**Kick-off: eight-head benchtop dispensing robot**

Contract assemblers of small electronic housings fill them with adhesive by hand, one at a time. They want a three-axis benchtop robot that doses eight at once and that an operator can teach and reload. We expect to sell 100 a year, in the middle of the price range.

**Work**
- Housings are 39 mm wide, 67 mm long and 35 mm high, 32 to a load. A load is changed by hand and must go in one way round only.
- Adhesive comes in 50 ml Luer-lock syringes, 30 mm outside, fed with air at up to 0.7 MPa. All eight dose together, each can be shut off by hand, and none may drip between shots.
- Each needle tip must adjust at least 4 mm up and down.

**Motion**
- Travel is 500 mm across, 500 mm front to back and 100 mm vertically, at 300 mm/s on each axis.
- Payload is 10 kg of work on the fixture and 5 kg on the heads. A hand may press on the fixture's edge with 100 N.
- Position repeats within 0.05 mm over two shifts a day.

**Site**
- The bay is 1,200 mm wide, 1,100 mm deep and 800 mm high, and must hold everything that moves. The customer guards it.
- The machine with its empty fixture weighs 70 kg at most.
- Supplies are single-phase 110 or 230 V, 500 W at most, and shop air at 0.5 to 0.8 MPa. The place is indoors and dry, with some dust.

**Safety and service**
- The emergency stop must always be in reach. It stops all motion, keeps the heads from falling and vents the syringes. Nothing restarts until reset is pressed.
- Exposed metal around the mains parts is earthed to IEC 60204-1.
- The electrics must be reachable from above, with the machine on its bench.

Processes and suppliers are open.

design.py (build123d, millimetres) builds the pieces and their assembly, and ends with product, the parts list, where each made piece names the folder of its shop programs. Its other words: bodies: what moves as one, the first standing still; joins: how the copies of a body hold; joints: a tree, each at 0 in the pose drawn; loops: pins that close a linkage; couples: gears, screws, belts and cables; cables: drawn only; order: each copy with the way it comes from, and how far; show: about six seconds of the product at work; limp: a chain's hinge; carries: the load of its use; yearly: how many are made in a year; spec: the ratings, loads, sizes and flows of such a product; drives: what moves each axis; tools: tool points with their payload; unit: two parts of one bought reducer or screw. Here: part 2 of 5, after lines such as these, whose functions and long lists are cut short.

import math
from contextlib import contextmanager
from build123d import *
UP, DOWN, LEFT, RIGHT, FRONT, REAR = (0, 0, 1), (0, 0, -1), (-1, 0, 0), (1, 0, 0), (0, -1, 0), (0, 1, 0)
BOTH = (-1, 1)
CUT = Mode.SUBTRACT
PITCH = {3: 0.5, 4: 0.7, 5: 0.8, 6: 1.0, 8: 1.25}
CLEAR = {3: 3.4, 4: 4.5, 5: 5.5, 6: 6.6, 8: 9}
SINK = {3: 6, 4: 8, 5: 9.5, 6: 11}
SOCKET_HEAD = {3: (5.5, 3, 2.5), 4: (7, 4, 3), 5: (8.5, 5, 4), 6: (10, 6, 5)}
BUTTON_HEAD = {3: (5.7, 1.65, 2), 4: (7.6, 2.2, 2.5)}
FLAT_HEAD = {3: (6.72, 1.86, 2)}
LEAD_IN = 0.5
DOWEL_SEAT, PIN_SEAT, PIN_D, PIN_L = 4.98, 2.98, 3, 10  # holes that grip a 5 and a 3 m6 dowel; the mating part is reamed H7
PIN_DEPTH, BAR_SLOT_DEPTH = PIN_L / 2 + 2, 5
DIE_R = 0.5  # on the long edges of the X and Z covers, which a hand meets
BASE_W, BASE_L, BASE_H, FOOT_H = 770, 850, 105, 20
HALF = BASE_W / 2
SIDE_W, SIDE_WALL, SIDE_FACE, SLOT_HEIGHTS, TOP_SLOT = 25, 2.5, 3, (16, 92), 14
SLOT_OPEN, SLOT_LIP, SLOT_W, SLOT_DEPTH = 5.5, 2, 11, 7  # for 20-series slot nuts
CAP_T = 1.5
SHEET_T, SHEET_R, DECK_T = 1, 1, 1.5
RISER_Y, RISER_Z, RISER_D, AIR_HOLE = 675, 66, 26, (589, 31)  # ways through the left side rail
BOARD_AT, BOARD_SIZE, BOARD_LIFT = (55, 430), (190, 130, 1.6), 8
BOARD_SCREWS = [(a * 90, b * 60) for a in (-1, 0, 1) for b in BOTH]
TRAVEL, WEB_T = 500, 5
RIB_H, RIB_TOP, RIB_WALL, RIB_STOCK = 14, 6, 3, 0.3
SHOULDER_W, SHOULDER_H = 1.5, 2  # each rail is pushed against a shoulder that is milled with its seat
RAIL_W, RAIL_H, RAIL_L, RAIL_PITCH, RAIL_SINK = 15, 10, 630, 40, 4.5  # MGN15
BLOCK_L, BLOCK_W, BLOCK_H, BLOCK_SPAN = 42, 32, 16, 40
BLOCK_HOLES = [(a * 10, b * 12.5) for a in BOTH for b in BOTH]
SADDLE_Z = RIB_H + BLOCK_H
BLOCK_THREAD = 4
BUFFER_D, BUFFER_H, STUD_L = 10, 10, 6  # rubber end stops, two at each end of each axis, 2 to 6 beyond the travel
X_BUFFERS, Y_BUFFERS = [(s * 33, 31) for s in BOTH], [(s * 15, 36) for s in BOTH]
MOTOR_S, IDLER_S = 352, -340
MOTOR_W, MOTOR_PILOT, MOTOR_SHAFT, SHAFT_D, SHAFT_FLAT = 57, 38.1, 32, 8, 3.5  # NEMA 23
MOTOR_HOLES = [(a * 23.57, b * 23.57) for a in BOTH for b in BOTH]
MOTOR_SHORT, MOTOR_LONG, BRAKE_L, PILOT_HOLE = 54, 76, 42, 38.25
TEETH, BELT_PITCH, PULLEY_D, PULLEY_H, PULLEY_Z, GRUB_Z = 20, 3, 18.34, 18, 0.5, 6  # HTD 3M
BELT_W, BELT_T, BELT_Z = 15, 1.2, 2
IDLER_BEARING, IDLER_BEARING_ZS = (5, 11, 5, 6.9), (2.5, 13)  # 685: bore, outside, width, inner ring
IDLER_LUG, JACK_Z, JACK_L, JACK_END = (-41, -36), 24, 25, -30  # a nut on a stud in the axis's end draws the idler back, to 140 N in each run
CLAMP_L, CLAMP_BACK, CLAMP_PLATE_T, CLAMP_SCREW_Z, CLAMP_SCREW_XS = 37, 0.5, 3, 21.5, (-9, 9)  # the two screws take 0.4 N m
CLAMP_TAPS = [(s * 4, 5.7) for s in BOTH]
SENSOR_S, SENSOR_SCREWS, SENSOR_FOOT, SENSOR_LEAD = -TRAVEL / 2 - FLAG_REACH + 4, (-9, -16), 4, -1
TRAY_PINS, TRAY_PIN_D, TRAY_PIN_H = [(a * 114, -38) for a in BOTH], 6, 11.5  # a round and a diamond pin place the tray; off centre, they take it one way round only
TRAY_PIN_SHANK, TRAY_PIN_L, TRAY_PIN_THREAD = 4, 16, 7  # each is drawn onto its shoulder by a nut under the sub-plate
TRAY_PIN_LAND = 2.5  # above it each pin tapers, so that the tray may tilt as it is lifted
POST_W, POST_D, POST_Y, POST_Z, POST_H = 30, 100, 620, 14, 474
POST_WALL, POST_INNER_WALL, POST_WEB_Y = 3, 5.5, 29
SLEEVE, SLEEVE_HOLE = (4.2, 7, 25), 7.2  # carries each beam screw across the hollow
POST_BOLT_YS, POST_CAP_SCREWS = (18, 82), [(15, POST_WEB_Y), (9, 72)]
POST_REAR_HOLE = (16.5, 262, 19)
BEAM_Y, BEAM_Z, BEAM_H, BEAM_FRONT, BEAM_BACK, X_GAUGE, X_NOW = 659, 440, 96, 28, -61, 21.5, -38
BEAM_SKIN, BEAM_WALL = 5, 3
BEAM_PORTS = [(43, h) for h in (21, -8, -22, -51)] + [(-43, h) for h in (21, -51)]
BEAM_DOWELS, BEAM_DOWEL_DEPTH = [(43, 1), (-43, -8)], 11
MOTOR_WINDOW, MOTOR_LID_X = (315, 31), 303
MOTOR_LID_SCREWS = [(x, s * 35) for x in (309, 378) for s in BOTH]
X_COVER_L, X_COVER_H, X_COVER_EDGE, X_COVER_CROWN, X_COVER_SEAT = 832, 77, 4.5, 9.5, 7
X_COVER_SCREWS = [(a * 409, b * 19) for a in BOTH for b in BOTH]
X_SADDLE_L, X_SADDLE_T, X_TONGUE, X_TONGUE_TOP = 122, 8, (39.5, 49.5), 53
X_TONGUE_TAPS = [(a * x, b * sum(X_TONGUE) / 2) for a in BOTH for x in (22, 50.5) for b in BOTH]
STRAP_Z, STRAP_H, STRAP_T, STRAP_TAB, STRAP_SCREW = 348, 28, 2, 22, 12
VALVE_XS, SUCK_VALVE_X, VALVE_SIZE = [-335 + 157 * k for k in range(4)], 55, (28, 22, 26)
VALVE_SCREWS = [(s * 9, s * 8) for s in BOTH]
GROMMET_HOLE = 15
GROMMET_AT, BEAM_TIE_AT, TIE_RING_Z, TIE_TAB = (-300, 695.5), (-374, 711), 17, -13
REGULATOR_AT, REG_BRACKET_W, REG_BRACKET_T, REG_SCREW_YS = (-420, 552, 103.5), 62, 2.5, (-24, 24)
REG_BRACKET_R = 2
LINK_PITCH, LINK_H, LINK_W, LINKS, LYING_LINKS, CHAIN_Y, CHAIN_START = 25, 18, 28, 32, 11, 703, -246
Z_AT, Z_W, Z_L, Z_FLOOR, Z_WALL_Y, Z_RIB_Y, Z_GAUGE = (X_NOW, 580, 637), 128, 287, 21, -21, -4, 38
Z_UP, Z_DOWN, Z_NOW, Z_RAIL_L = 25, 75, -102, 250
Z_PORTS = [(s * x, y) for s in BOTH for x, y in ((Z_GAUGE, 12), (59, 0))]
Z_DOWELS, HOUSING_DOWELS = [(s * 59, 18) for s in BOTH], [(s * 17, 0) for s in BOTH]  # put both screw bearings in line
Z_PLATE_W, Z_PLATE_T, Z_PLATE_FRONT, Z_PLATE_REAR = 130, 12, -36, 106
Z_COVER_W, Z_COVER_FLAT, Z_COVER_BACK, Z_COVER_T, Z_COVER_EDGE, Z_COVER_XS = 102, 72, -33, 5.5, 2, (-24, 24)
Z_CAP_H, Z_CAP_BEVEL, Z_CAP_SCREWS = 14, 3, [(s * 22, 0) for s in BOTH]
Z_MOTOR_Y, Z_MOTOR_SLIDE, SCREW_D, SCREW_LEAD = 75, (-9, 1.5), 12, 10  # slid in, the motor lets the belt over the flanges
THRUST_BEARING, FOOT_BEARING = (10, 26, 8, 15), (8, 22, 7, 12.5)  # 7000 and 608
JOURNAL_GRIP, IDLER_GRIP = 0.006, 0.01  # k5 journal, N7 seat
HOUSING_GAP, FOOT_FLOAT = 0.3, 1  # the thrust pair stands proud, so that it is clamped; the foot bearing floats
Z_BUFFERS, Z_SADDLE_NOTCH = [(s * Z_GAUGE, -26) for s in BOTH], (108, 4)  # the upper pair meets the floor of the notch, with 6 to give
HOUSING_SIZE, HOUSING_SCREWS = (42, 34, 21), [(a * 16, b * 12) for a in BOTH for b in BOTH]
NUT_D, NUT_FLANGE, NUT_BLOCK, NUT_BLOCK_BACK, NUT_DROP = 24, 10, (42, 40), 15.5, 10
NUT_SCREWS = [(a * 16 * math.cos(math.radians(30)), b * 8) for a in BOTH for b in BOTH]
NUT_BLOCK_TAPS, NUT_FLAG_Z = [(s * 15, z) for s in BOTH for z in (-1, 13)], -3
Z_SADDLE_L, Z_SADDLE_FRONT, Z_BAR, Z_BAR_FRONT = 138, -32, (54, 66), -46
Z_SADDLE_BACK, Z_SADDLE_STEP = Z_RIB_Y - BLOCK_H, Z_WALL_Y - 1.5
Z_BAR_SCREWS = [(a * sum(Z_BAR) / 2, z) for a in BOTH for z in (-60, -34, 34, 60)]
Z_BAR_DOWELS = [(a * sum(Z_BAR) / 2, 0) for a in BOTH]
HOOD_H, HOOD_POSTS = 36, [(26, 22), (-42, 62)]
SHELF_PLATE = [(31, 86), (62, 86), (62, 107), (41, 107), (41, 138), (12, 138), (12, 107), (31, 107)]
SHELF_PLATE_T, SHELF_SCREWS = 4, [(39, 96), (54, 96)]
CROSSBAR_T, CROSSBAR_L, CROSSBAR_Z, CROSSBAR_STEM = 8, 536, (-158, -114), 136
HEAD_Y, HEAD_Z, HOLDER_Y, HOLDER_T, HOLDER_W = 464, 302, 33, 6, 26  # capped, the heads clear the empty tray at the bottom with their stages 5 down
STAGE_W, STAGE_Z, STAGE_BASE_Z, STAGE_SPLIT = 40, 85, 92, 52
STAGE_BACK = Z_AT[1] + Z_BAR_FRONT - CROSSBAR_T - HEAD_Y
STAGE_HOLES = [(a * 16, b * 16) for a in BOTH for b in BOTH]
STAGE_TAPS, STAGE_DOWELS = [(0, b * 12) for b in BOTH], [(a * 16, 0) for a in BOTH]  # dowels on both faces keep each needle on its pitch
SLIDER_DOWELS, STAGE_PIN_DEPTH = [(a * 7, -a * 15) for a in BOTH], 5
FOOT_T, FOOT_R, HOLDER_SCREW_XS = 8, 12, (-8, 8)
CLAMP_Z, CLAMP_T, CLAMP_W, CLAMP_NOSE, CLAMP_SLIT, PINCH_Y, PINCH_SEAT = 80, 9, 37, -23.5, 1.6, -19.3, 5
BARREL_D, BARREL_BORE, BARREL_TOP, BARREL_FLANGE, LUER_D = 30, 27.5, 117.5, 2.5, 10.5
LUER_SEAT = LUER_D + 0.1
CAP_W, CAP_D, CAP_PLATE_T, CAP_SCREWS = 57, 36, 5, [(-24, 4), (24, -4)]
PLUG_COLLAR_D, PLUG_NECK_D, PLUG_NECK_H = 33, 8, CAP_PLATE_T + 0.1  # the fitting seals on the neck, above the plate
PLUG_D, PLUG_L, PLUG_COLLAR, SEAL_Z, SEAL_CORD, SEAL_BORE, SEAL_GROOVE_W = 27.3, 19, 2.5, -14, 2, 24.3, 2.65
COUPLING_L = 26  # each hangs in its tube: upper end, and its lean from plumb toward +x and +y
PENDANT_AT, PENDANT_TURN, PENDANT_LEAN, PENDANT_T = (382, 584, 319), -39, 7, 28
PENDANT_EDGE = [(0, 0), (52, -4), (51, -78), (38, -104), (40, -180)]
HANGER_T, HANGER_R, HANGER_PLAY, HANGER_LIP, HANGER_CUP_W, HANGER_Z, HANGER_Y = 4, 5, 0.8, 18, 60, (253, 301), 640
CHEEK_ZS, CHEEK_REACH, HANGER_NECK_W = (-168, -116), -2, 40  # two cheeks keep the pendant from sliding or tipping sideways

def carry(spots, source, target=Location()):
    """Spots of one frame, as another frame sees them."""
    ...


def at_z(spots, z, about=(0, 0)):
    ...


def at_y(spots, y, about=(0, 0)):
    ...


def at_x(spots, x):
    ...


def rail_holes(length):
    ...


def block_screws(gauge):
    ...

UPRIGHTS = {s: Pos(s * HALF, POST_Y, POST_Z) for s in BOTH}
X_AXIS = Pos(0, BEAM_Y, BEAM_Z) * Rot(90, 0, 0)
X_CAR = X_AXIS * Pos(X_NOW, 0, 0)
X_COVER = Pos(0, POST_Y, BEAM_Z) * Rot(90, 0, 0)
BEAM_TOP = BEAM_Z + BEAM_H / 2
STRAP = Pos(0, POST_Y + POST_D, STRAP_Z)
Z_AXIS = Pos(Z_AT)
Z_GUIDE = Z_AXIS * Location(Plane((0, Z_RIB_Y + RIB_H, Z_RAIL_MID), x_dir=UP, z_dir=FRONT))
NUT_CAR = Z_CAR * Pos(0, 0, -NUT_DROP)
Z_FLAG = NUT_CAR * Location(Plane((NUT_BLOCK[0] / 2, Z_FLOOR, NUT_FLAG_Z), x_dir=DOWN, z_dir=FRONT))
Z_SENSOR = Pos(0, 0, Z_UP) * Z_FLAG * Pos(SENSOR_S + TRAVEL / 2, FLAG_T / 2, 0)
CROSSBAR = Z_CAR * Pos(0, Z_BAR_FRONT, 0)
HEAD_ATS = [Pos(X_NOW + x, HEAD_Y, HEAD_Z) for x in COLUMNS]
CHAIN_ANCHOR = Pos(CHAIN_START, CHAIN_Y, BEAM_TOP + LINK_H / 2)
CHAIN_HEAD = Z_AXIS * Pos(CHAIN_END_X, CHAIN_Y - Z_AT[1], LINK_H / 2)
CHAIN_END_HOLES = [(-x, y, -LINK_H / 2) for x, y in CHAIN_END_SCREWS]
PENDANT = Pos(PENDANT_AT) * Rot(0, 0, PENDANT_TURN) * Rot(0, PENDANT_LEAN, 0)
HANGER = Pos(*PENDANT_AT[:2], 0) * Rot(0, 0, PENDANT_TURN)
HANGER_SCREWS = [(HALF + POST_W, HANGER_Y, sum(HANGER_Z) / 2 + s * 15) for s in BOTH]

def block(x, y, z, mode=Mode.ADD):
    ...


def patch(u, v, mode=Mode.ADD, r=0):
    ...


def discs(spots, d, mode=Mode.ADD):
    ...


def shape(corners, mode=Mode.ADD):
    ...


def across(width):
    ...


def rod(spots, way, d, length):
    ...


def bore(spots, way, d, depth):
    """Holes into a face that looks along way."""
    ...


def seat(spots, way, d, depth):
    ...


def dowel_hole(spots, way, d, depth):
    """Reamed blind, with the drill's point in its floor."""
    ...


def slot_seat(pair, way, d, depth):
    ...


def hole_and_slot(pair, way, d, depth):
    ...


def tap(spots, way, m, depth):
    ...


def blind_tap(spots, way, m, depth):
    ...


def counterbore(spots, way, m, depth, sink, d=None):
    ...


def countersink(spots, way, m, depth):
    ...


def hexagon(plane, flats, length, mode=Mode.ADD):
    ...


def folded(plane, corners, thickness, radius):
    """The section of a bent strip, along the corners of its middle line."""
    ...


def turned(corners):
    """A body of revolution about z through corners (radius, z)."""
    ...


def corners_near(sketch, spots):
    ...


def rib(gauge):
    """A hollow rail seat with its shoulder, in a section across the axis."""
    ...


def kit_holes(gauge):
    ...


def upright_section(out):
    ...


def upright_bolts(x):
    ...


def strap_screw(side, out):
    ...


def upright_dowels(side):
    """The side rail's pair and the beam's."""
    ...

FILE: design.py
def upright(side):
    own, outward = UPRIGHTS[side], (side, 0, 0)
    with BuildPart() as post:
        extrude(upright_section(side), POST_H, dir=UP)
        bore(upright_bolts(side * POST_W), outward, CLEAR[5], POST_W)
        bore(upright_bolts(side * POST_W), outward, SINK[5], POST_WALL)
        for pair in upright_dowels(side):
            hole_and_slot(pair, (-side, 0, 0), 5, POST_INNER_WALL)
        counterbore(carry(at_x(BEAM_PORTS, side * (HALF + POST_W)), X_AXIS, own), outward, 4, POST_W, POST_WALL, SLEEVE_HOLE)
        tap(carry(at_x(X_BUFFERS, side * HALF), X_AXIS, own), (-side, 0, 0), 4, POST_INNER_WALL)
        tap(carry(at_z([p for p in X_COVER_SCREWS if p[0] * side > 0], 0), X_COVER, own), FRONT, 4, POST_WALL + 1)
        tap(carry(strap_screw(side, 0), STRAP, own), outward, 3, POST_WALL)
        blind_tap([(side * x, y, POST_H) for x, y in POST_CAP_SCREWS], UP, 3, 8)
    return post.part


def make_left_upright():
    with BuildPart() as post:
        add(upright(-1))
        tap(carry([(-HALF, 0, JACK_Z)], X_AXIS, UPRIGHTS[-1]), RIGHT, 4, POST_INNER_WALL)  # X belt tension
        seat([(0, RISER_Y - POST_Y, z - POST_Z) for z in (FOOT_H + RISER_Z, BEAM_Z)], RIGHT, RISER_D, POST_INNER_WALL)
        bore([(-POST_REAR_HOLE[0], POST_D, POST_REAR_HOLE[1])], REAR, POST_REAR_HOLE[2], POST_WALL + 1)
    return post.part


def make_right_upright():
    with BuildPart() as post:
        add(upright(1))
        tap(carry(HANGER_SCREWS, Location(), UPRIGHTS[1]), RIGHT, 3, POST_WALL)
    return post.part


def make_upright_cap():
    with BuildPart() as cap:
        with BuildSketch():
            patch((0, POST_W), (0, POST_D), r=2)
            discs(POST_CAP_SCREWS, CLEAR[3], CUT)
        extrude(amount=CAP_T)
    return cap.part


def beam_section():
    top = BEAM_H / 2
    with BuildSketch() as section:
        patch(across(BEAM_H), (BEAM_BACK, BEAM_FRONT), r=1.5)
        patch(across(BEAM_H - 2 * BEAM_SKIN), (BEAM_BACK + BEAM_WALL, -WEB_T), CUT, r=1.5)
        patch(across(BEAM_H - 2 * BEAM_SKIN), (0, BEAM_FRONT), CUT)
        for s in BOTH:
            rib(s * X_GAUGE)
            patch((s * (top - 7), s * (top - 2)), (BEAM_PORTS[0][1], BEAM_FRONT))
        discs(BEAM_PORTS + BEAM_DOWELS, 9)
        discs(BEAM_PORTS, 4 - PITCH[4], CUT)
        for h in (10, -14):
            patch((top - 0.8, top), (h - 1.5, h + 1.5), CUT)
    return section.sketch


def beam_top_taps():
    return carry(CHAIN_END_HOLES, CHAIN_ANCHOR, X_AXIS) + carry([(BEAM_TIE_AT[0], BEAM_TIE_AT[1] + TIE_TAB, BEAM_TOP)], Location(), X_AXIS)


def motor_window():  # the motor goes in here
    with BuildSketch(Plane.XY.offset(BEAM_BACK)) as window:
        patch((MOTOR_WINDOW[0], HALF + 10), across(2 * MOTOR_WINDOW[1]), r=5.5)
    return window.sketch


def make_beam():
    with BuildPart() as beam:
        extrude(Plane.YZ * beam_section(), HALF, both=True)
        extrude(motor_window(), BEAM_WALL, mode=CUT)
        kit_holes(X_GAUGE)
        bore([(MOTOR_S, 0, RIB_H)], UP, PILOT_HOLE, RIB_H + WEB_T)
        bore(at_z(MOTOR_HOLES, RIB_H, (MOTOR_S, 0)), UP, CLEAR[4], RIB_H + WEB_T)
        tap(at_z(MOTOR_LID_SCREWS, BEAM_BACK), DOWN, 3, BEAM_WALL)
        tap(beam_top_taps(), REAR, 4, BEAM_SKIN)
        bore(carry(at_z([GROMMET_AT], BEAM_TOP), Location(), X_AXIS), REAR, GROMMET_HOLE, BEAM_SKIN)
        for side in BOTH:
            tap(at_x(BEAM_PORTS, side * HALF), (side, 0, 0), 4, 12)
            dowel_hole(at_x(BEAM_DOWELS, side * HALF), (side, 0, 0), DOWEL_SEAT, BEAM_DOWEL_DEPTH + 1)
    return beam.part


def make_motor_lid():
    with BuildPart() as lid:
        with BuildSketch():
            patch((MOTOR_LID_X, HALF - 0.5), across(BEAM_H - 14), r=2)
            discs(MOTOR_LID_SCREWS, CLEAR[3], CUT)
        extrude(amount=CAP_T)
    return lid.part


def x_cover_section():
    edge, foot = X_COVER_H / 2, X_COVER_SCREWS[-1][1]
    with BuildSketch() as section:
        with BuildLine():
            ThreePointArc((-edge, X_COVER_EDGE), (0, X_COVER_CROWN), (edge, X_COVER_EDGE))
            Polyline((edge, X_COVER_EDGE), (edge, 0), (edge - 2, 0), (edge - 2, X_COVER_EDGE - 1.5))
            ThreePointArc((edge - 2, X_COVER_EDGE - 1.5), (0, X_COVER_CROWN - 2), (2 - edge, X_COVER_EDGE - 1.5))
            Polyline((2 - edge, X_COVER_EDGE - 1.5), (2 - edge, 0), (-edge, 0), (-edge, X_COVER_EDGE))
        make_face()
        for s in BOTH:
            patch((s * foot - 3.5, s * foot + 3.5), (0, X_COVER_SEAT + 0.4))  # ribs under the screws
        fillet(corners_near(section, [(s * edge, y) for s in BOTH for y in (0, X_COVER_EDGE)]), DIE_R)
    return section.sketch


def make_x_cover():
    with BuildPart() as cover:
        extrude(Plane.YZ * x_cover_section(), X_COVER_L / 2, both=True)
        counterbore(at_z(X_COVER_SCREWS, X_COVER_CROWN), UP, 4, X_COVER_CROWN, X_COVER_CROWN - X_COVER_SEAT)
    return cover.part


def make_x_saddle():
    face = SADDLE_Z + X_SADDLE_T
    with BuildPart() as saddle:
        block(across(X_SADDLE_L), across(2 * X_TONGUE[1]), (SADDLE_Z, X_TONGUE_TOP))
        block(across(X_SADDLE_L), across(2 * X_TONGUE[0]), (face, X_TONGUE_TOP), CUT)
        counterbore(at_z(block_screws(X_GAUGE) + CLAMP_TAPS, face), UP, 3, X_SADDLE_T, 3.5)
        blind_tap(at_z(X_TONGUE_TAPS, X_TONGUE_TOP), UP, 4, 12)
    return saddle.part


def valve_screws(y):
    return [spot for x in (*VALVE_XS, SUCK_VALVE_X) for spot in at_y(VALVE_SCREWS, y, (x, 0))]


def make_valve_strap():
    x, y = HALF + POST_W + STRAP_T / 2, STRAP_T / 2
    with BuildPart() as strap:
        extrude(folded(Plane.XY, [(-x, -STRAP_TAB), (-x, y), (x, y), (x, -STRAP_TAB)], STRAP_T, STRAP_T), STRAP_H / 2, both=True)
        fillet(strap.edges().filter_by(Axis.X).group_by(Axis.Y)[0], 8)
        for side in BOTH:
            bore(strap_screw(side, STRAP_T), (side, 0, 0), CLEAR[3], STRAP_T)
        bore(valve_screws(STRAP_T), REAR, CLEAR[3], STRAP_T)
    return strap.part


def regulator_screws(out):
    return [(-HALF - REGULATOR_AT[0] - out, y, FOOT_H + SLOT_HEIGHTS[1] - REGULATOR_AT[2]) for y in REG_SCREW_YS]


def make_regulator_bracket():
    wall, mid = -HALF - REGULATOR_AT[0], REG_BRACKET_T / 2
    with BuildPart() as bracket:
        extrude(folded(Plane.XZ, [(0, mid), (wall - mid, mid), (wall - mid, 19)], REG_BRACKET_T, REG_BRACKET_R), REG_BRACKET_W / 2, both=True)
        with BuildSketch():
            for s in BOTH:
                shape([(0, s * 19), (wall - 6, s * REG_BRACKET_W / 2), (0, s * REG_BRACKET_W / 2)])
        extrude(amount=REG_BRACKET_T, mode=CUT)
        rod([(0, 0, 0)], UP, 38, REG_BRACKET_T)
        bore([(0, 0, 0)], DOWN, 30.5, REG_BRACKET_T)
        bore(regulator_screws(0), RIGHT, CLEAR[4], REG_BRACKET_T)
    return bracket.part


def make_pendant_hanger():
    mid, back, turn = HANGER_T / 2, PENDANT_T / 2 + HANGER_T / 2, math.radians(PENDANT_TURN)
    arm, shelf, lean = HALF + POST_W + mid, PENDANT_EDGE[-1][1] - mid, HANGER.inverse() * PENDANT
    knee = (arm - PENDANT_AT[0] + back * math.sin(turn)) / math.cos(turn)
    tip = carry([(arm, HANGER_Y + 8, 0)], Location(), HANGER)[0][:2]
    cup = [(back, CHEEK_ZS[1]), (back, shelf), (-back - HANGER_PLAY, shelf), (-back - HANGER_PLAY, shelf + HANGER_LIP)]
    side = PENDANT_EDGE[-1][0] + HANGER_PLAY / 2 + mid
    cheeks = [(-side, CHEEK_REACH), (-side, back), (side, back), (side, CHEEK_REACH)]
    with BuildPart() as hanger:
        extrude(folded(Plane.XY.offset(HANGER_Z[0]), [(-50, back), (knee, back), tip], HANGER_T, HANGER_R), HANGER_Z[1] - HANGER_Z[0], dir=UP)
        extrude(lean * folded(Plane.YZ, cup, HANGER_T, HANGER_R), HANGER_CUP_W / 2, both=True)
        extrude(lean * folded(Plane.XY.offset(sum(CHEEK_ZS) / 2), cheeks, HANGER_T, HANGER_R), (CHEEK_ZS[1] - CHEEK_ZS[0]) / 2, both=True)
        with BuildSketch(Plane(lean * Location(Plane.XZ.offset(-back)))):
            patch(across(HANGER_NECK_W), (CHEEK_ZS[1], sum(HANGER_Z) / 2 - PENDANT_AT[2]))
        extrude(amount=mid, both=True)
        bore(carry(HANGER_SCREWS, Pos(-1, 0, 0), HANGER), carry([LEFT], Rot(0, 0, -PENDANT_TURN))[0], CLEAR[3], HANGER_T + 2)
    return hanger.part


# Z module


def z_body_section():
    back = Z_FLOOR + WEB_T
    with BuildSketch() as section:
        patch(across(Z_W), (Z_WALL_Y, back), r=1)
        patch(across(Z_W - 6), (Z_WALL_Y, Z_FLOOR), CUT)
        for s in BOTH:
            patch((s * Z_GAUGE - RAIL_W / 2, s * Z_GAUGE + RAIL_W / 2), (Z_RIB_Y, Z_FLOOR))
            patch((s * (Z_GAUGE + RAIL_W / 2), s * (Z_GAUGE + RAIL_W / 2 + SHOULDER_W)), (Z_RIB_Y - SHOULDER_H, Z_RIB_Y + SHOULDER_H))
            patch((s * Z_GAUGE - RAIL_W / 2 + RIB_WALL, s * Z_GAUGE + RAIL_W / 2 - RIB_WALL), (Z_RIB_Y + RIB_TOP, 8), CUT)
            patch((s * Z_GAUGE - RAIL_W / 2 + RIB_WALL, s * Z_GAUGE + RAIL_W / 2 - RIB_WALL), (16, Z_FLOOR), CUT)
            for y in (-7, 13):
                patch((s * (Z_W / 2 - 1), s * Z_W / 2), (y - 2, y + 2), CUT)
        discs(Z_PORTS, 8.4)
        discs(Z_DOWELS, 7)
        discs(Z_PORTS, 4 - PITCH[4], CUT)
    return section.sketch


def z_body_bolts():
    return carry(at_z(X_TONGUE_TAPS, X_TONGUE_TOP + WEB_T), X_CAR, Z_AXIS)


def make_z_body():
    with BuildPart() as body:
        extrude(z_body_section(), Z_L, dir=DOWN)
        tap(carry([(x, s * Z_GAUGE, RIB_H) for s in BOTH for x in rail_holes(Z_RAIL_L)], Z_GUIDE, Z_AXIS), FRONT, 3, RIB_TOP)
        tap(carry([(x, 0, 0) for x in SENSOR_SCREWS], Z_SENSOR, Z_AXIS), FRONT, 3, WEB_T)
        bore(carry([(SENSOR_LEAD, 0, 0)], Z_SENSOR, Z_AXIS), FRONT, 7, WEB_T)
        bore(z_body_bolts(), FRONT, CLEAR[4], WEB_T)
        tap(at_z(Z_PORTS, 0), UP, 4, 14)
        tap(at_z(Z_PORTS, -Z_L), DOWN, 4, 14)
        dowel_hole(at_z(Z_DOWELS, 0), UP, PIN_SEAT, PIN_L / 2 + 1)
        dowel_hole(at_z(Z_DOWELS, -Z_L), DOWN, PIN_SEAT, PIN_L / 2 + 1)
    return body.part


def z_end_outline(rear):
    """Top and bottom plate, notched for the cover."""
    with BuildSketch() as outline:
        patch(across(Z_PLATE_W), (Z_PLATE_FRONT, rear), r=2)
        patch(across(Z_COVER_W + 11), (Z_PLATE_FRONT - 10, Z_COVER_BACK), CUT, r=5.5)
    return outline.sketch


def z_cover_taps():
    blind_tap([(x, Z_COVER_BACK, Z_PLATE_T / 2) for x in Z_COVER_XS], FRONT, 4, 8)


def motor_slots(width, spots):  # belt tension
    with BuildSketch() as slots:
        with Locations(*at_z(spots, 0, (0, Z_MOTOR_Y + sum(Z_MOTOR_SLIDE) / 2))):
            SlotCenterToCenter(Z_MOTOR_SLIDE[1] - Z_MOTOR_SLIDE[0], width, rotation=90)
    return slots.sketch


def make_z_top_plate():
    with BuildPart() as plate:
        extrude(z_end_outline(Z_PLATE_REAR), Z_PLATE_T)
        extrude(motor_slots(PILOT_HOLE, [(0, 0)]), Z_PLATE_T, mode=CUT)
        extrude(motor_slots(CLEAR[4], MOTOR_HOLES), Z_PLATE_T, mode=CUT)
        bore([(0, 0, Z_PLATE_T)], UP, 22, Z_PLATE_T)
        bore(at_z(Z_PORTS + HOUSING_SCREWS, Z_PLATE_T), UP, CLEAR[4], Z_PLATE_T)
        tap(at_z(HOOD_POSTS + SHELF_SCREWS + Z_BUFFERS, Z_PLATE_T), UP, 4, Z_PLATE_T)
        for pair in (Z_DOWELS, HOUSING_DOWELS):
            hole_and_slot(at_z(pair, 0), DOWN, PIN_D, PIN_DEPTH)
        z_cover_taps()
    return plate.part


def make_z_bottom_plate():
    with BuildPart() as plate:
        extrude(z_end_outline(Z_FLOOR + WEB_T), Z_PLATE_T)
        seat([(0, 0, Z_PLATE_T)], UP, FOOT_BEARING[1], FOOT_BEARING[2] + FOOT_FLOAT)  # H7
        bore([(0, 0, Z_PLATE_T)], UP, 18, Z_PLATE_T)
        counterbore(at_z(Z_PORTS, 0), DOWN, 4, Z_PLATE_T, 4.5)
        tap(at_z(Z_CAP_SCREWS + Z_BUFFERS, Z_PLATE_T), UP, 4, Z_PLATE_T)
        hole_and_slot(at_z(Z_DOWELS, Z_PLATE_T), UP, PIN_D, PIN_DEPTH)
        z_cover_taps()
    return plate.part


def make_z_end_cap():
    with BuildPart() as cap:
        with BuildSketch():
            patch(across(Z_PLATE_W), (Z_PLATE_FRONT, Z_FLOOR + WEB_T), r=12)
        extrude(amount=-Z_CAP_H)
        chamfer(cap.edges().group_by(Axis.Z)[0], Z_CAP_BEVEL)
        counterbore(at_z(Z_CAP_SCREWS, -Z_CAP_H), DOWN, 4, Z_CAP_H, 6)
    return cap.part


def z_cover_section():
    edge, flat = Z_COVER_W / 2, Z_COVER_FLAT / 2
    half = [(edge, 0), (edge, -Z_COVER_EDGE), (flat, -Z_COVER_T)]
    with BuildSketch() as section:
        shape(half + [(-x, y) for x, y in half[::-1]])
        patch(across(38), (-3, 1), CUT)
        for s in BOTH:
            shape([(s * 29, 0), (s * 29, -3), (s * (flat - 1), -3), (s * (edge - 3), 0)], CUT)
        fillet(corners_near(section, [(s * x, y) for s in BOTH for x, y in half[:2]]), DIE_R)
    return section.sketch


def z_cover_screws():
    return [(x, -Z_COVER_T, z) for x in Z_COVER_XS for z in (Z_PLATE_T / 2, -Z_L - Z_PLATE_T / 2)]


def make_z_cover():
    with BuildPart() as cover:
        extrude(Plane.XY.offset(Z_PLATE_T) * z_cover_section(), Z_L + 2 * Z_PLATE_T, dir=DOWN)
        bore(z_cover_screws(), FRONT, CLEAR[4], Z_COVER_T)
    return cover.part


def make_bearing_housing():
    with BuildPart() as housing:
        with BuildSketch():
            RectangleRounded(*HOUSING_SIZE[:2], 3)
        extrude(amount=-HOUSING_SIZE[2])
        seat([(0, 0, 0)], UP, THRUST_BEARING[1], 2 * THRUST_BEARING[2] - HOUSING_GAP)  # H7
        bore([(0, 0, 0)], UP, 22, HOUSING_SIZE[2])
        blind_tap(at_z(HOUSING_SCREWS, 0), UP, 4, 10)
        seat(at_z(HOUSING_DOWELS, 0), UP, PIN_SEAT, PIN_L / 2 + 1)
    return housing.part


def make_nut_block():
    low = -NUT_BLOCK[1] / 2
    with BuildPart() as carrier:
        block(across(NUT_BLOCK[0]), (Z_SADDLE_BACK, NUT_BLOCK_BACK), across(NUT_BLOCK[1]))
        seat([(0, 0, low)], DOWN, NUT_D, NUT_BLOCK[1])
        blind_tap(at_z(NUT_SCREWS, low), DOWN, 4, 11)
        blind_tap(at_y(NUT_BLOCK_TAPS, Z_SADDLE_BACK), FRONT, 4, 9.5)
        blind_tap(carry([(x, 0, CLAMP_SCREW_Z) for x in CLAMP_SCREW_XS], Z_FLAG, NUT_CAR), RIGHT, 3, 5.8)
    return carrier.part


def z_block_screws(y):
    return [(x, y, z) for z, x in block_screws(Z_GAUGE)]


def z_saddle_notch():
    with BuildSketch(Plane.XZ.offset(-Z_SADDLE_BACK)) as notch:
        patch(across(Z_SADDLE_NOTCH[0]), (Z_SADDLE_L / 2 - Z_SADDLE_NOTCH[1], Z_SADDLE_L / 2 + 20), r=8.5)
    return notch.sketch

def make_z_saddle():
    half = [(57, Z_SADDLE_BACK), (57, Z_SADDLE_STEP), (Z_BAR[1], Z_SADDLE_STEP), (Z_BAR[1], Z_BAR_FRONT), (Z_BAR[0], Z_BAR_FRONT), (Z_BAR[0], Z_SADDLE_FRONT)]
    with BuildPart() as saddle:
        with BuildSketch():
            shape(half + [(-x, y) for x, y in half[::-1]])
        extrude(amount=Z_SADDLE_L / 2, both=True)
        extrude(z_saddle_notch(), Z_SADDLE_BACK - Z_SADDLE_FRONT, dir=FRONT, mode=CUT)
        counterbore(z_block_screws(Z_SADDLE_FRONT), FRONT, 3, 12, 3.5)
        counterbore(at_y(NUT_BLOCK_TAPS, Z_SADDLE_FRONT, (0, -NUT_DROP)), FRONT, 4, 12, 4.5)
        blind_tap(at_y(Z_BAR_SCREWS, Z_BAR_FRONT), FRONT, 5, 11)
        seat(at_y(Z_BAR_DOWELS, Z_BAR_FRONT), FRONT, DOWEL_SEAT, 12)
    return saddle.part


def make_hood():
    mid, x, front, rear = SHEET_T / 2, Z_PLATE_W / 2, Z_PLATE_FRONT, Z_PLATE_REAR
    bend, top = SHEET_R + SHEET_T + 1, HOOD_H - SHEET_T / 2
    with BuildPart() as hood:
        extrude(folded(Plane.YZ, [(front + mid, 0), (front + mid, top), (rear - mid, top), (rear - mid, 0)], SHEET_T, SHEET_R), x - bend, both=True)
        extrude(folded(Plane.XZ.offset(-front - bend), [(mid - x, 0), (mid - x, top), (x - mid, top), (x - mid, 0)], SHEET_T, SHEET_R), rear - front - 2 * bend, dir=REAR)
        for s in BOTH:  # the sides run on to close the corners
            block((s * x, s * (x - SHEET_T)), (front + SHEET_T + 0.4, rear - SHEET_T - 0.4), (0, HOOD_H - bend))
        for y in (front, rear - SHEET_T):
            block((mid - x, x - mid), (y, y + SHEET_T), (0, HOOD_H - bend))
        bore(at_z(HOOD_POSTS, HOOD_H), UP, CLEAR[4], SHEET_T)
    return hood.part


def make_chain_shelf():
    with BuildPart() as shelf:
        with BuildSketch() as outline:
            shape(SHELF_PLATE)
            fillet(outline.vertices(), 2)
            discs(SHELF_SCREWS, CLEAR[4], CUT)
        extrude(amount=-SHELF_PLATE_T)
        tap(carry(CHAIN_END_HOLES, CHAIN_HEAD, Z_AXIS), UP, 4, SHELF_PLATE_T)
    return shelf.part


def stage_screws(y, spots=STAGE_TAPS):
    return [spot for head in HEAD_ATS for spot in carry(at_y(spots, STAGE_BACK + y, (0, STAGE_BASE_Z)), head, CROSSBAR)]


def make_crossbar():
    with BuildPart() as bar:
        with BuildSketch(Plane.XZ) as outline:
            patch(across(CROSSBAR_L), CROSSBAR_Z, r=4)
            patch(across(CROSSBAR_STEM), (CROSSBAR_Z[0], Z_SADDLE_L / 2), r=4)
            fillet(corners_near(outline, [(s * CROSSBAR_STEM / 2, CROSSBAR_Z[1]) for s in BOTH]), 8)
        extrude(amount=CROSSBAR_T)
        counterbore(at_y(Z_BAR_SCREWS, -CROSSBAR_T), FRONT, 5, CROSSBAR_T, 5)
        seat(at_y(Z_BAR_DOWELS, -CROSSBAR_T), FRONT, 5, CROSSBAR_T)
        slot_seat(at_y(Z_BAR_DOWELS, 0), REAR, 5, BAR_SLOT_DEPTH)  # from behind, 1 past the dowel's tip
        bore(stage_screws(0), FRONT, CLEAR[4], CROSSBAR_T)
        seat(stage_screws(0, STAGE_DOWELS), FRONT, PIN_SEAT, CROSSBAR_T)
    return bar.part


# Heads


def holder_screws(y, z):
    return [(x, y, z) for x in HOLDER_SCREW_XS]


def make_holder_back():
    with BuildPart() as back:
        with BuildSketch(Plane.XZ.offset(-HOLDER_Y)) as outline:
            patch(across(STAGE_W), (STAGE_Z - STAGE_W / 2, STAGE_Z + STAGE_W / 2), r=2)
            patch(across(HOLDER_W), (-FOOT_T, STAGE_Z))
            fillet(corners_near(outline, [(s * HOLDER_W / 2, STAGE_Z - STAGE_W / 2) for s in BOTH]), 4.5)
        extrude(amount=-HOLDER_T)
        counterbore(at_y(STAGE_HOLES, HOLDER_Y, (0, STAGE_Z)), FRONT, 3, HOLDER_T, 3)
        seat(at_y(SLIDER_DOWELS, HOLDER_Y + HOLDER_T, (0, STAGE_Z)), REAR, PIN_SEAT, HOLDER_T)  # behind the barrel
        for z in (-FOOT_T / 2, CLAMP_Z + CLAMP_T / 2):
            countersink(holder_screws(HOLDER_Y + HOLDER_T, z), REAR, 3, HOLDER_T)
    return back.part


def make_holder_foot():
    with BuildPart() as foot:
        with BuildSketch():
            Circle(FOOT_R)
            shape([(-FOOT_R, 0), (FOOT_R, 0), (HOLDER_W / 2, HOLDER_Y), (-HOLDER_W / 2, HOLDER_Y)])
        extrude(amount=-FOOT_T)
        seat([(0, 0, 0)], UP, LUER_SEAT, FOOT_T)
        tap([(0, -FOOT_R, -FOOT_T / 2)], FRONT, 3, FOOT_R)
        blind_tap(holder_screws(HOLDER_Y, -FOOT_T / 2), REAR, 3, 7)
    return foot.part


def barrel_ring():
    x = CLAMP_W / 2
    half = [(8, CLAMP_NOSE), (x, -12), (x, 12), (HOLDER_W / 2, 22), (HOLDER_W / 2, HOLDER_Y)]
    with BuildPart() as ring:
        with BuildSketch() as outline:
            shape(half + [(-a, b) for a, b in half[::-1]])
            fillet(corners_near(outline, [(s * HOLDER_W / 2, 22) for s in BOTH]), 6)
        extrude(amount=CLAMP_T)
        seat([(0, 0, CLAMP_T)], UP, BARREL_D, CLAMP_T)
    return ring.part


def make_barrel_clamp():
    x, z = CLAMP_W / 2, CLAMP_T / 2
    with BuildPart() as clamp:
        add(barrel_ring())
        block(across(CLAMP_SLIT), (CLAMP_NOSE, 0), (0, CLAMP_T), CUT)
        counterbore([(x, PINCH_Y, z)], RIGHT, 3, x, x - PINCH_SEAT)
        tap([(0, PINCH_Y, z)], RIGHT, 3, x)
        blind_tap(holder_screws(HOLDER_Y, z), REAR, 3, 7)
    return clamp.part


def make_cap_plate():
    with BuildPart() as plate:
        with BuildSketch():
            RectangleRounded(CAP_W, CAP_D - 2, 1.5)
        extrude(amount=CAP_PLATE_T)
        bore([(0, 0, CAP_PLATE_T)], UP, PLUG_NECK_D + 0.2, CAP_PLATE_T)
        bore(at_z(CAP_SCREWS, CAP_PLATE_T), UP, CLEAR[3], CAP_PLATE_T)
    return plate.part


def make_cap_yoke():
    with BuildPart() as yoke:
        with BuildSketch() as outline:
            Rectangle(CAP_W, CAP_D)
            chamfer(outline.vertices(), 9)
        extrude(amount=CAP_PLATE_T)
        seat([(0, 0, CAP_PLATE_T)], UP, BARREL_D + 0.5, CAP_PLATE_T)
        tap(at_z(CAP_SCREWS, CAP_PLATE_T), UP, 3, CAP_PLATE_T)
    return yoke.part


PLUG_THREAD = 7


def make_cap_plug():
    r, groove = PLUG_D / 2, (SEAL_Z + SEAL_GROOVE_W / 2, SEAL_Z - SEAL_GROOVE_W / 2)
    with BuildPart() as plug:
        turned([(0, PLUG_NECK_H), (PLUG_NECK_D / 2, PLUG_NECK_H), (PLUG_NECK_D / 2, 0), (PLUG_COLLAR_D / 2, 0), (PLUG_COLLAR_D / 2, -PLUG_COLLAR), (r, -PLUG_COLLAR),
                (r, groove[0]), (SEAL_BORE / 2, groove[0]), (SEAL_BORE / 2, groove[1]), (r, groove[1]), (r, 1 - PLUG_L), (r - 1, -PLUG_L), (0, -PLUG_L)])
        bore([(0, 0, PLUG_NECK_H)], UP, 5 - PITCH[5], PLUG_NECK_H + PLUG_L)
        tap([(0, 0, PLUG_NECK_H)], UP, 5, PLUG_THREAD)
    return plug.part


def make_interface_board():
    with BuildPart() as board:
        with BuildSketch():
            Rectangle(*BOARD_SIZE[:2])
            discs(BOARD_SCREWS, 3.2, CUT)
        extrude(amount=BOARD_SIZE[2])
    return board.part


# Bought: fasteners

O = [(0, 0, 0)]


def make_socket_screw(m, length):
    d, h, key = SOCKET_HEAD[m]
    with BuildPart() as screw:
        turned([(0, -length), (m / 2, -length), (m / 2, 0), (d / 2, 0), (d / 2, h * 0.9), (d / 2 - h * 0.1, h), (0, h)])
        hexagon(Plane.XY.offset(h), key, -h * 0.55, CUT)
    return screw.part


def make_button_screw(m, length):
    d, h, key = BUTTON_HEAD[m]
    with BuildPart() as screw:
        with BuildSketch(Plane.XZ):
            with BuildLine():
                Polyline((key * 0.62, h), (0, h), (0, -length), (m / 2, -length), (m / 2, 0), (d / 2, 0), (d / 2, h * 0.15))
                RadiusArc((d / 2, h * 0.15), (key * 0.62, h), -d * 0.62)
            make_face()
        revolve(axis=Axis.Z)
        hexagon(Plane.XY.offset(h), key, -h * 0.6, CUT)
    return screw.part


def make_flat_screw(m, length):
    d, h, key = FLAT_HEAD[m]
    with BuildPart() as screw:
        turned([(0, -length), (m / 2, -length), (m / 2, -h), (d / 2, 0), (0, 0)])
        hexagon(Plane.XY, key, -h * 0.65, CUT)
    return screw.part


def make_set_screw(m, length):
    with BuildPart() as screw:
        turned([(0, -length), (m * 0.38, -length), (m / 2, m * 0.12 - length), (m / 2, 0), (0, 0)])
        hexagon(Plane.XY, m / 2, -m / 2, CUT)
    return screw.part


def make_nut(m, flats, height):
    with BuildPart() as nut:
        hexagon(Plane.XY, flats, height)
        bore(O, DOWN, m, height)
    return nut.part


def make_nyloc_nut(m, flats, height, overall):
    with BuildPart() as nut:
        hexagon(Plane.XY, flats, height)
        rod(O, UP, flats - 0.5, overall)
        bore(O, DOWN, m, overall)
    return nut.part


def make_ring(bore_d, d, height):
    with BuildPart() as ring:
        rod(O, UP, d, height)
        bore(O, DOWN, bore_d, height)
    return ring.part


def make_dowel(d, length):
    with BuildPart() as pin:
        rod(O, UP, d, length)
        chamfer(pin.edges().filter_by(GeomType.CIRCLE), d / 10)
    return pin.part


def make_tray_pin(diamond):
    r, head = TRAY_PIN_SHANK / 2, TRAY_PIN_D / 2 - 0.005
    with BuildPart() as pin:
        turned([(0, -TRAY_PIN_L), (r - LEAD_IN, -TRAY_PIN_L), (r, LEAD_IN - TRAY_PIN_L), (r, 0), (head, 0), (head, TRAY_PIN_LAND), (head - 1, TRAY_PIN_H), (0, TRAY_PIN_H)])
        if diamond:  # relieved toward the round pin
            with BuildSketch():
                Circle(2 * head)
                shape([(0, -1.4 * head), (0.8 * head, 0), (0, 1.4 * head), (-0.8 * head, 0)], CUT)
            extrude(amount=TRAY_PIN_H, mode=CUT)
    return pin.part


def make_clinch_nut():
    with BuildPart() as nut:
        turned([(2, -0.9), (2.7, -0.9), (2.7, 0), (3.95, 0), (3.95, 2), (2, 2)])
    return nut.part


def make_stud():
    with BuildPart() as stud:
        rod(O, UP, 4, 12)
    return stud.part


def make_spacer_post(length):
    with BuildPart() as post:
        hexagon(Plane.XY, 7, length)
        rod(O, DOWN, 4, STUD_L)
        bore([(0, 0, length)], UP, 4, 10)
    return post.part


def make_slot_nut(m):
    with BuildPart() as nut:
        block(across(SLOT_W - 1), across(10), (-4, 0))
        block(across(SLOT_OPEN - 0.2), across(10), (0, 1))
        bore([(0, 0, 1)], UP, m, 5)
    return nut.part


def make_foot():
    with BuildPart() as foot:
        turned([(0, -FOOT_H), (12, -FOOT_H), (15, -3), (15, 0), (7, 0), (7, SHEET_T), (3, SHEET_T), (3, 10), (0, 10)])
    return foot.part


# Bought: guides and drives


def rail_section(play):
    with BuildSketch(Plane.YZ) as section:
        patch(across(RAIL_W + 2 * play), (0, RAIL_H + play))
        for s in BOTH:
            patch((s * (RAIL_W / 2 - 1.2 + play), s * RAIL_W), (5.5 + play, 8 - play), CUT)
    return section.sketch


def make_guide_rail(length):
    with BuildPart() as rail:
        extrude(rail_section(0), length / 2, both=True)
        counterbore([(x, 0, RAIL_H) for x in rail_holes(length)], UP, 3, RAIL_H, RAIL_SINK)
    return rail.part


def make_guide_block():
    with BuildPart() as carriage:
        block(across(BLOCK_L - 14), across(BLOCK_W), (4, BLOCK_H))
        block(across(BLOCK_L), across(BLOCK_W - 1), (4, BLOCK_H - 0.5))  # ball returns and wipers
        extrude(rail_section(0.03), BLOCK_L, both=True, mode=CUT)
        tap(at_z(BLOCK_HOLES, BLOCK_H), UP, 3, BLOCK_THREAD)
    return carriage.part


def make_buffer():
    with BuildPart() as buffer:
        rod(O, UP, BUFFER_D, BUFFER_H)
        rod(O, DOWN, 4, STUD_L)
    return buffer.part


def make_stator(length, brake=0):
    with BuildPart() as motor:
        with BuildSketch():
            RectangleRounded(MOTOR_W, MOTOR_W, 4)
        extrude(amount=-8)
        with BuildSketch() as stack:
            Rectangle(MOTOR_W, MOTOR_W)
            chamfer(stack.vertices(), 14)
        extrude(amount=-length)
        rod(O, UP, MOTOR_PILOT, 1.6)
        if brake:
            rod([(0, 0, -length)], DOWN, MOTOR_W - 2, brake)
        block((-MOTOR_W / 2 - 6, -MOTOR_W / 2), across(14), (4 - length, 16 - length))  # keyed socket
        bore([(0, 0, -9)], UP, 35, length - 18)
        bore([(0, 0, 1.6)], UP, SHAFT_D + 0.06, length - 1)
        tap(at_z(MOTOR_HOLES, 0), UP, 4, 8)
    return motor.part


def make_rotor(length):
    with BuildPart() as rotor:
        rod([(0, 0, 3 - length)], UP, SHAFT_D, length - 3 + MOTOR_SHAFT)
        chamfer(rotor.edges().sort_by(Axis.Z)[-1], LEAD_IN)
        rod([(0, 0, -9.05)], DOWN, 34.6, length - 18.1)
        block((SHAFT_FLAT, SHAFT_D), across(SHAFT_D), (4, MOTOR_SHAFT), CUT)
    return rotor.part


def pulley_blank():
    with BuildPart() as pulley:
        with BuildSketch():
            Circle(PULLEY_D / 2)
            with PolarLocations(PULLEY_D / 2 - 0.3, TEETH):
                Circle(0.95, mode=CUT)
        extrude(amount=PULLEY_H)
        rod([(0, 0, 0), (0, 0, PULLEY_H - 1)], UP, 25, 1)
    return pulley.part


def make_drive_pulley():
    with BuildPart() as pulley:
        add(pulley_blank())
        seat(O, DOWN, SHAFT_D, PULLEY_H)
        tap([(PULLEY_D / 2, 0, GRUB_Z)], RIGHT, 4, PULLEY_D / 2)
    return pulley.part


def make_idler_pulley():
    with BuildPart() as pulley:
        add(pulley_blank())
        bore(O, DOWN, 9.5, PULLEY_H)
        bore(O, DOWN, IDLER_BEARING[1] - IDLER_GRIP, IDLER_BEARING_ZS[0] + IDLER_BEARING[2])
        bore([(0, 0, PULLEY_H)], UP, IDLER_BEARING[1] - IDLER_GRIP, PULLEY_H - IDLER_BEARING_ZS[1])
    return pulley.part


def make_belt(centres):
    with BuildPart() as belt:
        with BuildSketch():
            SlotCenterToCenter(centres, PULLEY_D + 2 * BELT_T)
            SlotCenterToCenter(centres, PULLEY_D, mode=CUT)
        extrude(amount=BELT_W)
    return belt.part


def make_inner_ring(size):
    return make_ring(size[0], size[3], size[2])


def make_outer_ring(size):
    with BuildPart() as ring:
        rod(O, UP, size[1], size[2])
        chamfer(ring.edges().filter_by(GeomType.CIRCLE), 0.3)
        bore(O, DOWN, size[3] + 0.3, size[2])
    return ring.part


SCREW_SHOULDER, SCREW_THREAD_TOP = -2 * THRUST_BEARING[2], 10


def make_ball_screw():  # ends machined for BK10 and BF10 supports
    top, low = Z_PLATE_T + PULLEY_Z + PULLEY_H, -Z_L - FOOT_BEARING[2] - 2
    journal = (FOOT_BEARING[0] + JOURNAL_GRIP) / 2
    with BuildPart() as screw:
        turned([(0, low), (3.5, low), (journal, low + LEAD_IN), (journal, -Z_L), (SCREW_D / 2, -Z_L), (SCREW_D / 2, SCREW_SHOULDER), (5, SCREW_SHOULDER),
                (5, SCREW_THREAD_TOP), (4, SCREW_THREAD_TOP), (4, top - LEAD_IN), (3.5, top), (0, top)])
        block((SHAFT_FLAT, SHAFT_D), across(SHAFT_D), (Z_PLATE_T, top), CUT)
    return screw.part


def make_ball_nut():
    with BuildPart() as nut:
        with BuildSketch():
            Circle(20)
            Rectangle(50, 30, mode=Mode.INTERSECT)
            discs(NUT_SCREWS, CLEAR[4], CUT)
        extrude(amount=-NUT_FLANGE)
        rod(O, UP, NUT_D - 0.04, 36)
        bore([(0, 0, 36)], UP, SCREW_D + 0.06, 36 + NUT_FLANGE)
    return nut.part


def make_locknut():
    with BuildPart() as nut:
        turned([(5, 0), (7.4, 0), (7.4, 1), (9, 1), (9, 8), (5, 8)])
        for s in BOTH:
            block((s * 8, s * 10), across(20), (1, 8), CUT)
    return nut.part


def make_home_sensor():
    with BuildPart() as sensor:
        block((-21, 3), across(13), (0, SENSOR_FOOT))
        block((-3, 3), across(13), (0, 15))
        block((-3, 3), across(5), (6, 15), CUT)
        bore([(x, 0, 0) for x in SENSOR_SCREWS], DOWN, CLEAR[3], SENSOR_FOOT)
    return sensor.part


LINK_INSIDE, LINK_CHEEK, LINK_PIN = 10, 1.9, 5


def link_cheeks(outer, pivot, reach):
    """Two side plates round a pivot: the inner ones carry pins, the outer ones eyes."""
    for s in BOTH:
        y = s * (LINK_W / 2 - LINK_CHEEK if outer else LINK_INSIDE)
        rod([(pivot, y, 0)], (0, s, 0), LINK_H, LINK_CHEEK)
        block((pivot, reach), (y, y + s * LINK_CHEEK), across(LINK_H))
        if outer:
            bore([(pivot, s * LINK_W / 2, 0)], (0, s, 0), LINK_PIN + 0.3, LINK_CHEEK)
        else:
            rod([(pivot, y, 0)], (0, s, 0), LINK_PIN, LINK_W / 2 - LINK_INSIDE - 0.6)


def make_chain_link():
    with BuildPart() as link:
        link_cheeks(False, 0, 15.5)
        link_cheeks(True, LINK_PITCH, 9.5)
        for s in BOTH:
            block((9.5, 15.5), (s * LINK_INSIDE, s * LINK_W / 2), across(LINK_H))
        block((1, 15.5), across(2 * LINK_INSIDE), (-LINK_H / 2, 1.5 - LINK_H / 2))
        block((4, 15.5), across(2 * LINK_INSIDE), (LINK_H / 2 - 1.5, LINK_H / 2))
    return link.part


def make_chain_end(outer):
    with BuildPart() as end:
        link_cheeks(outer, 0, -10)
        with BuildSketch(Plane.XZ):
            shape([(-9.5, -LINK_H / 2), (-9.5, LINK_H / 2), (-14, LINK_H / 2), (-26, 0 if outer else LINK_H / 2), (-26, -LINK_H / 2)])
        extrude(amount=LINK_W / 2, both=True)
        block((-26, -9.5), across(2 * LINK_INSIDE), (1.5 - LINK_H / 2, LINK_H / 2), CUT)
        block((-10, -7), across(2 * LINK_INSIDE - 1), (-LINK_H / 2, 1.5 - LINK_H / 2))
        bore(CHAIN_END_HOLES, DOWN, CLEAR[4], 1.5)
    return end.part


# Bought: heads and air


DOVETAIL_Y, DOVETAIL_XS, GIB_X = STAGE_SPLIT - 6, (9, 12.5), 14
LOCK_AT, FEED_AT, FEED_THREAD, LUG_H = (STAGE_SPLIT - 3, STAGE_Z + 4), (0, 42.5), 20, 4
STAGE_TOP = STAGE_BASE_Z + STAGE_W / 2


def dovetail(play):
    neck, foot = (x + play for x in DOVETAIL_XS)
    with BuildSketch() as section:
        shape([(-neck, STAGE_SPLIT), (neck, STAGE_SPLIT), (foot, DOVETAIL_Y - play), (-foot, DOVETAIL_Y - play)])
    return section.sketch


def make_stage_base():
    low = STAGE_BASE_Z - STAGE_W / 2
    with BuildPart() as base:
        block(across(STAGE_W), (STAGE_SPLIT, STAGE_BACK), (low, low + STAGE_W))
        extrude(Pos(0, 0, low) * dovetail(0), STAGE_W, dir=UP)
        tap(at_y(STAGE_TAPS, STAGE_BACK, (0, STAGE_BASE_Z)), REAR, 4, 9)
        bore(at_y(STAGE_DOWELS, STAGE_BACK, (0, STAGE_BASE_Z)), REAR, PIN_D, STAGE_PIN_DEPTH + 1)
        block(across(STAGE_W - 4), (HOLDER_Y + HOLDER_T, STAGE_BACK), (STAGE_TOP, STAGE_TOP + LUG_H))  # carries the feed screw
        bore([(*FEED_AT, STAGE_TOP)], DOWN, 3.1, LUG_H)
    return base.part


def make_stage_slider():
    low = STAGE_Z - STAGE_W / 2
    with BuildPart() as slider:
        block(across(STAGE_W), (HOLDER_Y + HOLDER_T, STAGE_SPLIT), (low, low + STAGE_W))
        extrude(Pos(0, 0, low) * dovetail(0.02), STAGE_W, dir=UP, mode=CUT)
        tap(at_y(STAGE_HOLES, HOLDER_Y + HOLDER_T, (0, STAGE_Z)), FRONT, 3, 7)
        block((0, GIB_X), (DOVETAIL_Y - 0.02, STAGE_SPLIT), (low, low + STAGE_W), CUT)
        tap([(STAGE_W / 2, *LOCK_AT)], RIGHT, 4, STAGE_W / 2 - GIB_X)
        tap([(*FEED_AT, low + STAGE_W)], UP, 3, FEED_THREAD)
        bore(at_y(SLIDER_DOWELS, HOLDER_Y + HOLDER_T, (0, STAGE_Z)), FRONT, PIN_D, STAGE_PIN_DEPTH + 1)
    return slider.part


def make_stage_gib():  # takes the lock screw squarely and presses the whole flank
    with BuildPart() as gib:
        with BuildSketch(Plane.XY.offset(STAGE_Z)):
            shape([(DOVETAIL_XS[0], STAGE_SPLIT), (DOVETAIL_XS[1], DOVETAIL_Y), (GIB_X, DOVETAIL_Y), (GIB_X, STAGE_SPLIT)])
        extrude(amount=STAGE_W / 2, both=True)
    return gib.part


def make_stage_feed():  # captive in the lug: 0.5 a turn, 5 each way, and the head hangs on it when the lock is slack
    top = STAGE_TOP + LUG_H
    with BuildPart() as feed:
        rod([(*FEED_AT, top)], UP, 5.5, 3)
        rod([(*FEED_AT, top)], DOWN, 3, 25)
        rod([(*FEED_AT, STAGE_TOP - 0.02)], DOWN, 5, 1.5)
        hexagon(Plane((*FEED_AT, top + 3)), 2.5, -1.6, CUT)
    return feed.part


def make_stage_lock():
    with BuildPart() as lock:
        rod([(GIB_X, *LOCK_AT)], RIGHT, 4, 10)
        rod([(GIB_X + 10, *LOCK_AT)], RIGHT, 8, 6)  # knurled
        chamfer(lock.edges().sort_by(Axis.X)[-1], LEAD_IN)
    return lock.part


def make_barrel():
    r, inner = BARREL_D / 2, BARREL_BORE / 2
    with BuildPart() as barrel:
        with BuildSketch(Plane.XY.offset(BARREL_TOP)):
            SlotOverall(42, BARREL_D + 3)
            Circle(inner, mode=CUT)
        extrude(amount=-BARREL_FLANGE)
        turned([(inner, BARREL_TOP), (r, BARREL_TOP), (r, 5), (LUER_D / 2 + LEAD_IN + 0.05, 0), (LUER_D / 2, -LEAD_IN - 0.05), (LUER_D / 2, -9), (4, -9), (4, -2),
                (2.2, -2), (2, -10.5), (1, -10.5), (1, 0.5), (inner, 6)])  # ISO 80369-7 Luer lock
        with Locations(*[(-4, -r, 12 + 7 * k) for k in range(9)]):
            Box(8, 1.2, 0.5, mode=CUT)  # graduation
    return barrel.part


PISTON_Z, PISTON_GRIP = 82, 0.06  # its two lips wipe the bore


def make_piston():
    r = (BARREL_BORE + PISTON_GRIP) / 2
    section = [(0, -4), (r, 0), (r, 1.5), (r - 0.6, 3), (r - 0.6, 7), (r, 8.5), (r, 10), (r - 1.4, 10), (r - 1.4, 1), (0, -2.8)]
    with BuildPart() as piston:
        turned([(radius, PISTON_Z + z) for radius, z in section])
    return piston.part


def make_tip_cap():
    with BuildPart() as cap:
        turned([(0, -17), (4.5, -17), (4.5, -9), (4, -9), (4, -3), (2.18, -3), (2, -10.5), (0, -10.5)])
        with BuildSketch(Plane.XY.offset(-20.5)):
            SlotOverall(21, 9)
        extrude(amount=4.5)
    return cap.part


def make_plug_seal():
    with BuildPart() as seal:
        Torus(SEAL_BORE / 2 + SEAL_CORD / 2 - 0.15, SEAL_CORD / 2)
    return seal.part


FITTING_THREAD = 5


def make_cap_fitting():
    with BuildPart() as fitting:
        hexagon(Plane.XY, 9, 5)
        rod(O, UP, 8.8, 8)
        rod(O, DOWN, 5, FITTING_THREAD)
        bore([(0, 0, 8)], UP, 4.1, 7)
        bore([(0, 0, 8)], UP, 6, 4)
        bore([(0, 0, 5)], UP, 7, 1)
        bore([(0, 0, 8)], UP, 2.5, 20)
    return fitting.part


def make_fitting_collar():
    with BuildPart() as collar:
        turned([(2.05, 4), (3.5, 4), (3.5, 5), (3, 5), (3, 9.2), (5, 9.2), (5, 10.8), (2.05, 10.8)])
    return collar.part


def make_coupling():
    with BuildPart() as coupling:
        turned([(0, 0), (4, 0), (4, 9), (4.8, 9), (4.8, 17), (4.2, 17), (4.2, COUPLING_L), (0, COUPLING_L)])
        rod([(0, 0, COUPLING_L / 2)], RIGHT, 5, 8)  # shut-off key
        bore(O, DOWN, 4, COUPLING_L)
    return coupling.part


VALVE_FEED, VALVE_VENT, VALVE_SPIGOT, VALVE_OUTLET_XS = (15, -5), (15, 6), 6, (-4.5, 4.5)


def make_valve():
    w, d, h = VALVE_SIZE
    with BuildPart() as valve:
        block(across(w), (0, d), across(h))
        with BuildSketch(Plane.XY.offset(-h / 2)):
            patch(across(w), (2, d), r=4)
        extrude(amount=-26)
        rod([(0, 13, -h / 2 - 26)], DOWN, 16, 5)
        for s, port in ((-1, VALVE_FEED), (1, VALVE_FEED), (1, VALVE_VENT)):
            rod([(s * w / 2, *port)], (s, 0, 0), 9, VALVE_SPIGOT)
            bore([(s * (w / 2 + VALVE_SPIGOT), *port)], (s, 0, 0), 6, VALVE_SPIGOT)
        outlets = [(x, d + VALVE_SPIGOT, 0) for x in VALVE_OUTLET_XS]
        rod(outlets, FRONT, 8.5, VALVE_SPIGOT)
        bore(outlets, REAR, 4, VALVE_SPIGOT)
        bore(at_y(VALVE_SCREWS, 0), FRONT, CLEAR[3], d)
    return valve.part


EJECTOR_L, EJECTOR_TEE = 24, (25.5, 3)


def make_ejector():  # its stem plugs into a valve's vent
    mid = EJECTOR_L / 2
    with BuildPart() as ejector:
        rod(O, LEFT, 6.06, VALVE_SPIGOT)
        rod(O, RIGHT, 12, EJECTOR_L)
        rod([(EJECTOR_L, 0, 0)], RIGHT, 9, 12)  # silencer
        rod([(mid, 0, 0)], (0, *EJECTOR_TEE), 8, math.hypot(*EJECTOR_TEE))
        rod([(0, *EJECTOR_TEE)], RIGHT, 8.5, EJECTOR_L)  # the supply runs through this tee
        rod([(mid, 12, 0)], DOWN, 5, 12)
        rod([(mid, 12, -12)], DOWN, 10, 6)  # knob of the needle
        bore([(0, *EJECTOR_TEE)], LEFT, 4, VALVE_SPIGOT)
        bore([(EJECTOR_L, *EJECTOR_TEE)], RIGHT, 4, VALVE_SPIGOT)
        bore([(EJECTOR_L + 12, 0, 0)], RIGHT, 6, 12)
    return ejector.part


def make_blanking_plug(d):
    with BuildPart() as plug:
        rod(O, UP, d + 1.5, 7)
        rod(O, DOWN, d + 0.06, VALVE_SPIGOT)
    return plug.part


REG_PORT_Z, REG_BOWL_Z, REG_ELBOW_Y, REG_ELBOW_L = -16, -38, 37, 17


def make_regulator():
    with BuildPart() as body:
        turned([(0, REG_BOWL_Z), (16, REG_BOWL_Z), (17.5, -34), (17.5, -8), (19, -6), (19, 0), (15, 0), (15, 10), (13, 10), (13, 13), (12.2, 38), (10.5, 40), (0, 40)])
        with PolarLocations(12.9, 16):
            with Locations((0, 0, 26)):
                Box(1.4, 1.6, 20, mode=CUT)  # grip of the knob
        rod([(0, -21, REG_PORT_Z)], REAR, 20, 42)  # G1/4 ports
        rod([(0, 0, REG_PORT_Z)], LEFT, 15, 20)
        for s in BOTH:  # push-in elbows
            rod([(0, s * 21, REG_PORT_Z)], (0, s, 0), 13, 22)
            rod([(0, s * REG_ELBOW_Y, REG_PORT_Z)], (0, s * 0.6, -0.8) if s < 0 else DOWN, 12.4, REG_ELBOW_L)
    return body.part


def make_regulator_nut():
    with BuildPart() as nut:
        rod(O, UP, 37, 7.5)
        with PolarLocations(19.2, 18):
            Cylinder(1.4, 20, mode=CUT)
        bore(O, DOWN, 30, 7.5)
    return nut.part


def make_filter_bowl():
    with BuildPart() as bowl:
        with BuildSketch(Plane.XZ) as section:
            shape([(14.5, REG_BOWL_Z), (13.5, -82), (3, -82), (3, -80), (11.5, -80), (12.5, REG_BOWL_Z)])
            fillet(corners_near(section, [(13.5, -82), (11.5, -80)]), 7)
        revolve(axis=Axis.Z)
    return bowl.part


def make_filter_element():
    with BuildPart() as element:
        turned([(0, REG_BOWL_Z), (9.5, REG_BOWL_Z), (9.5, -51), (11, -54), (11, -56), (0, -56)])
    return element.part
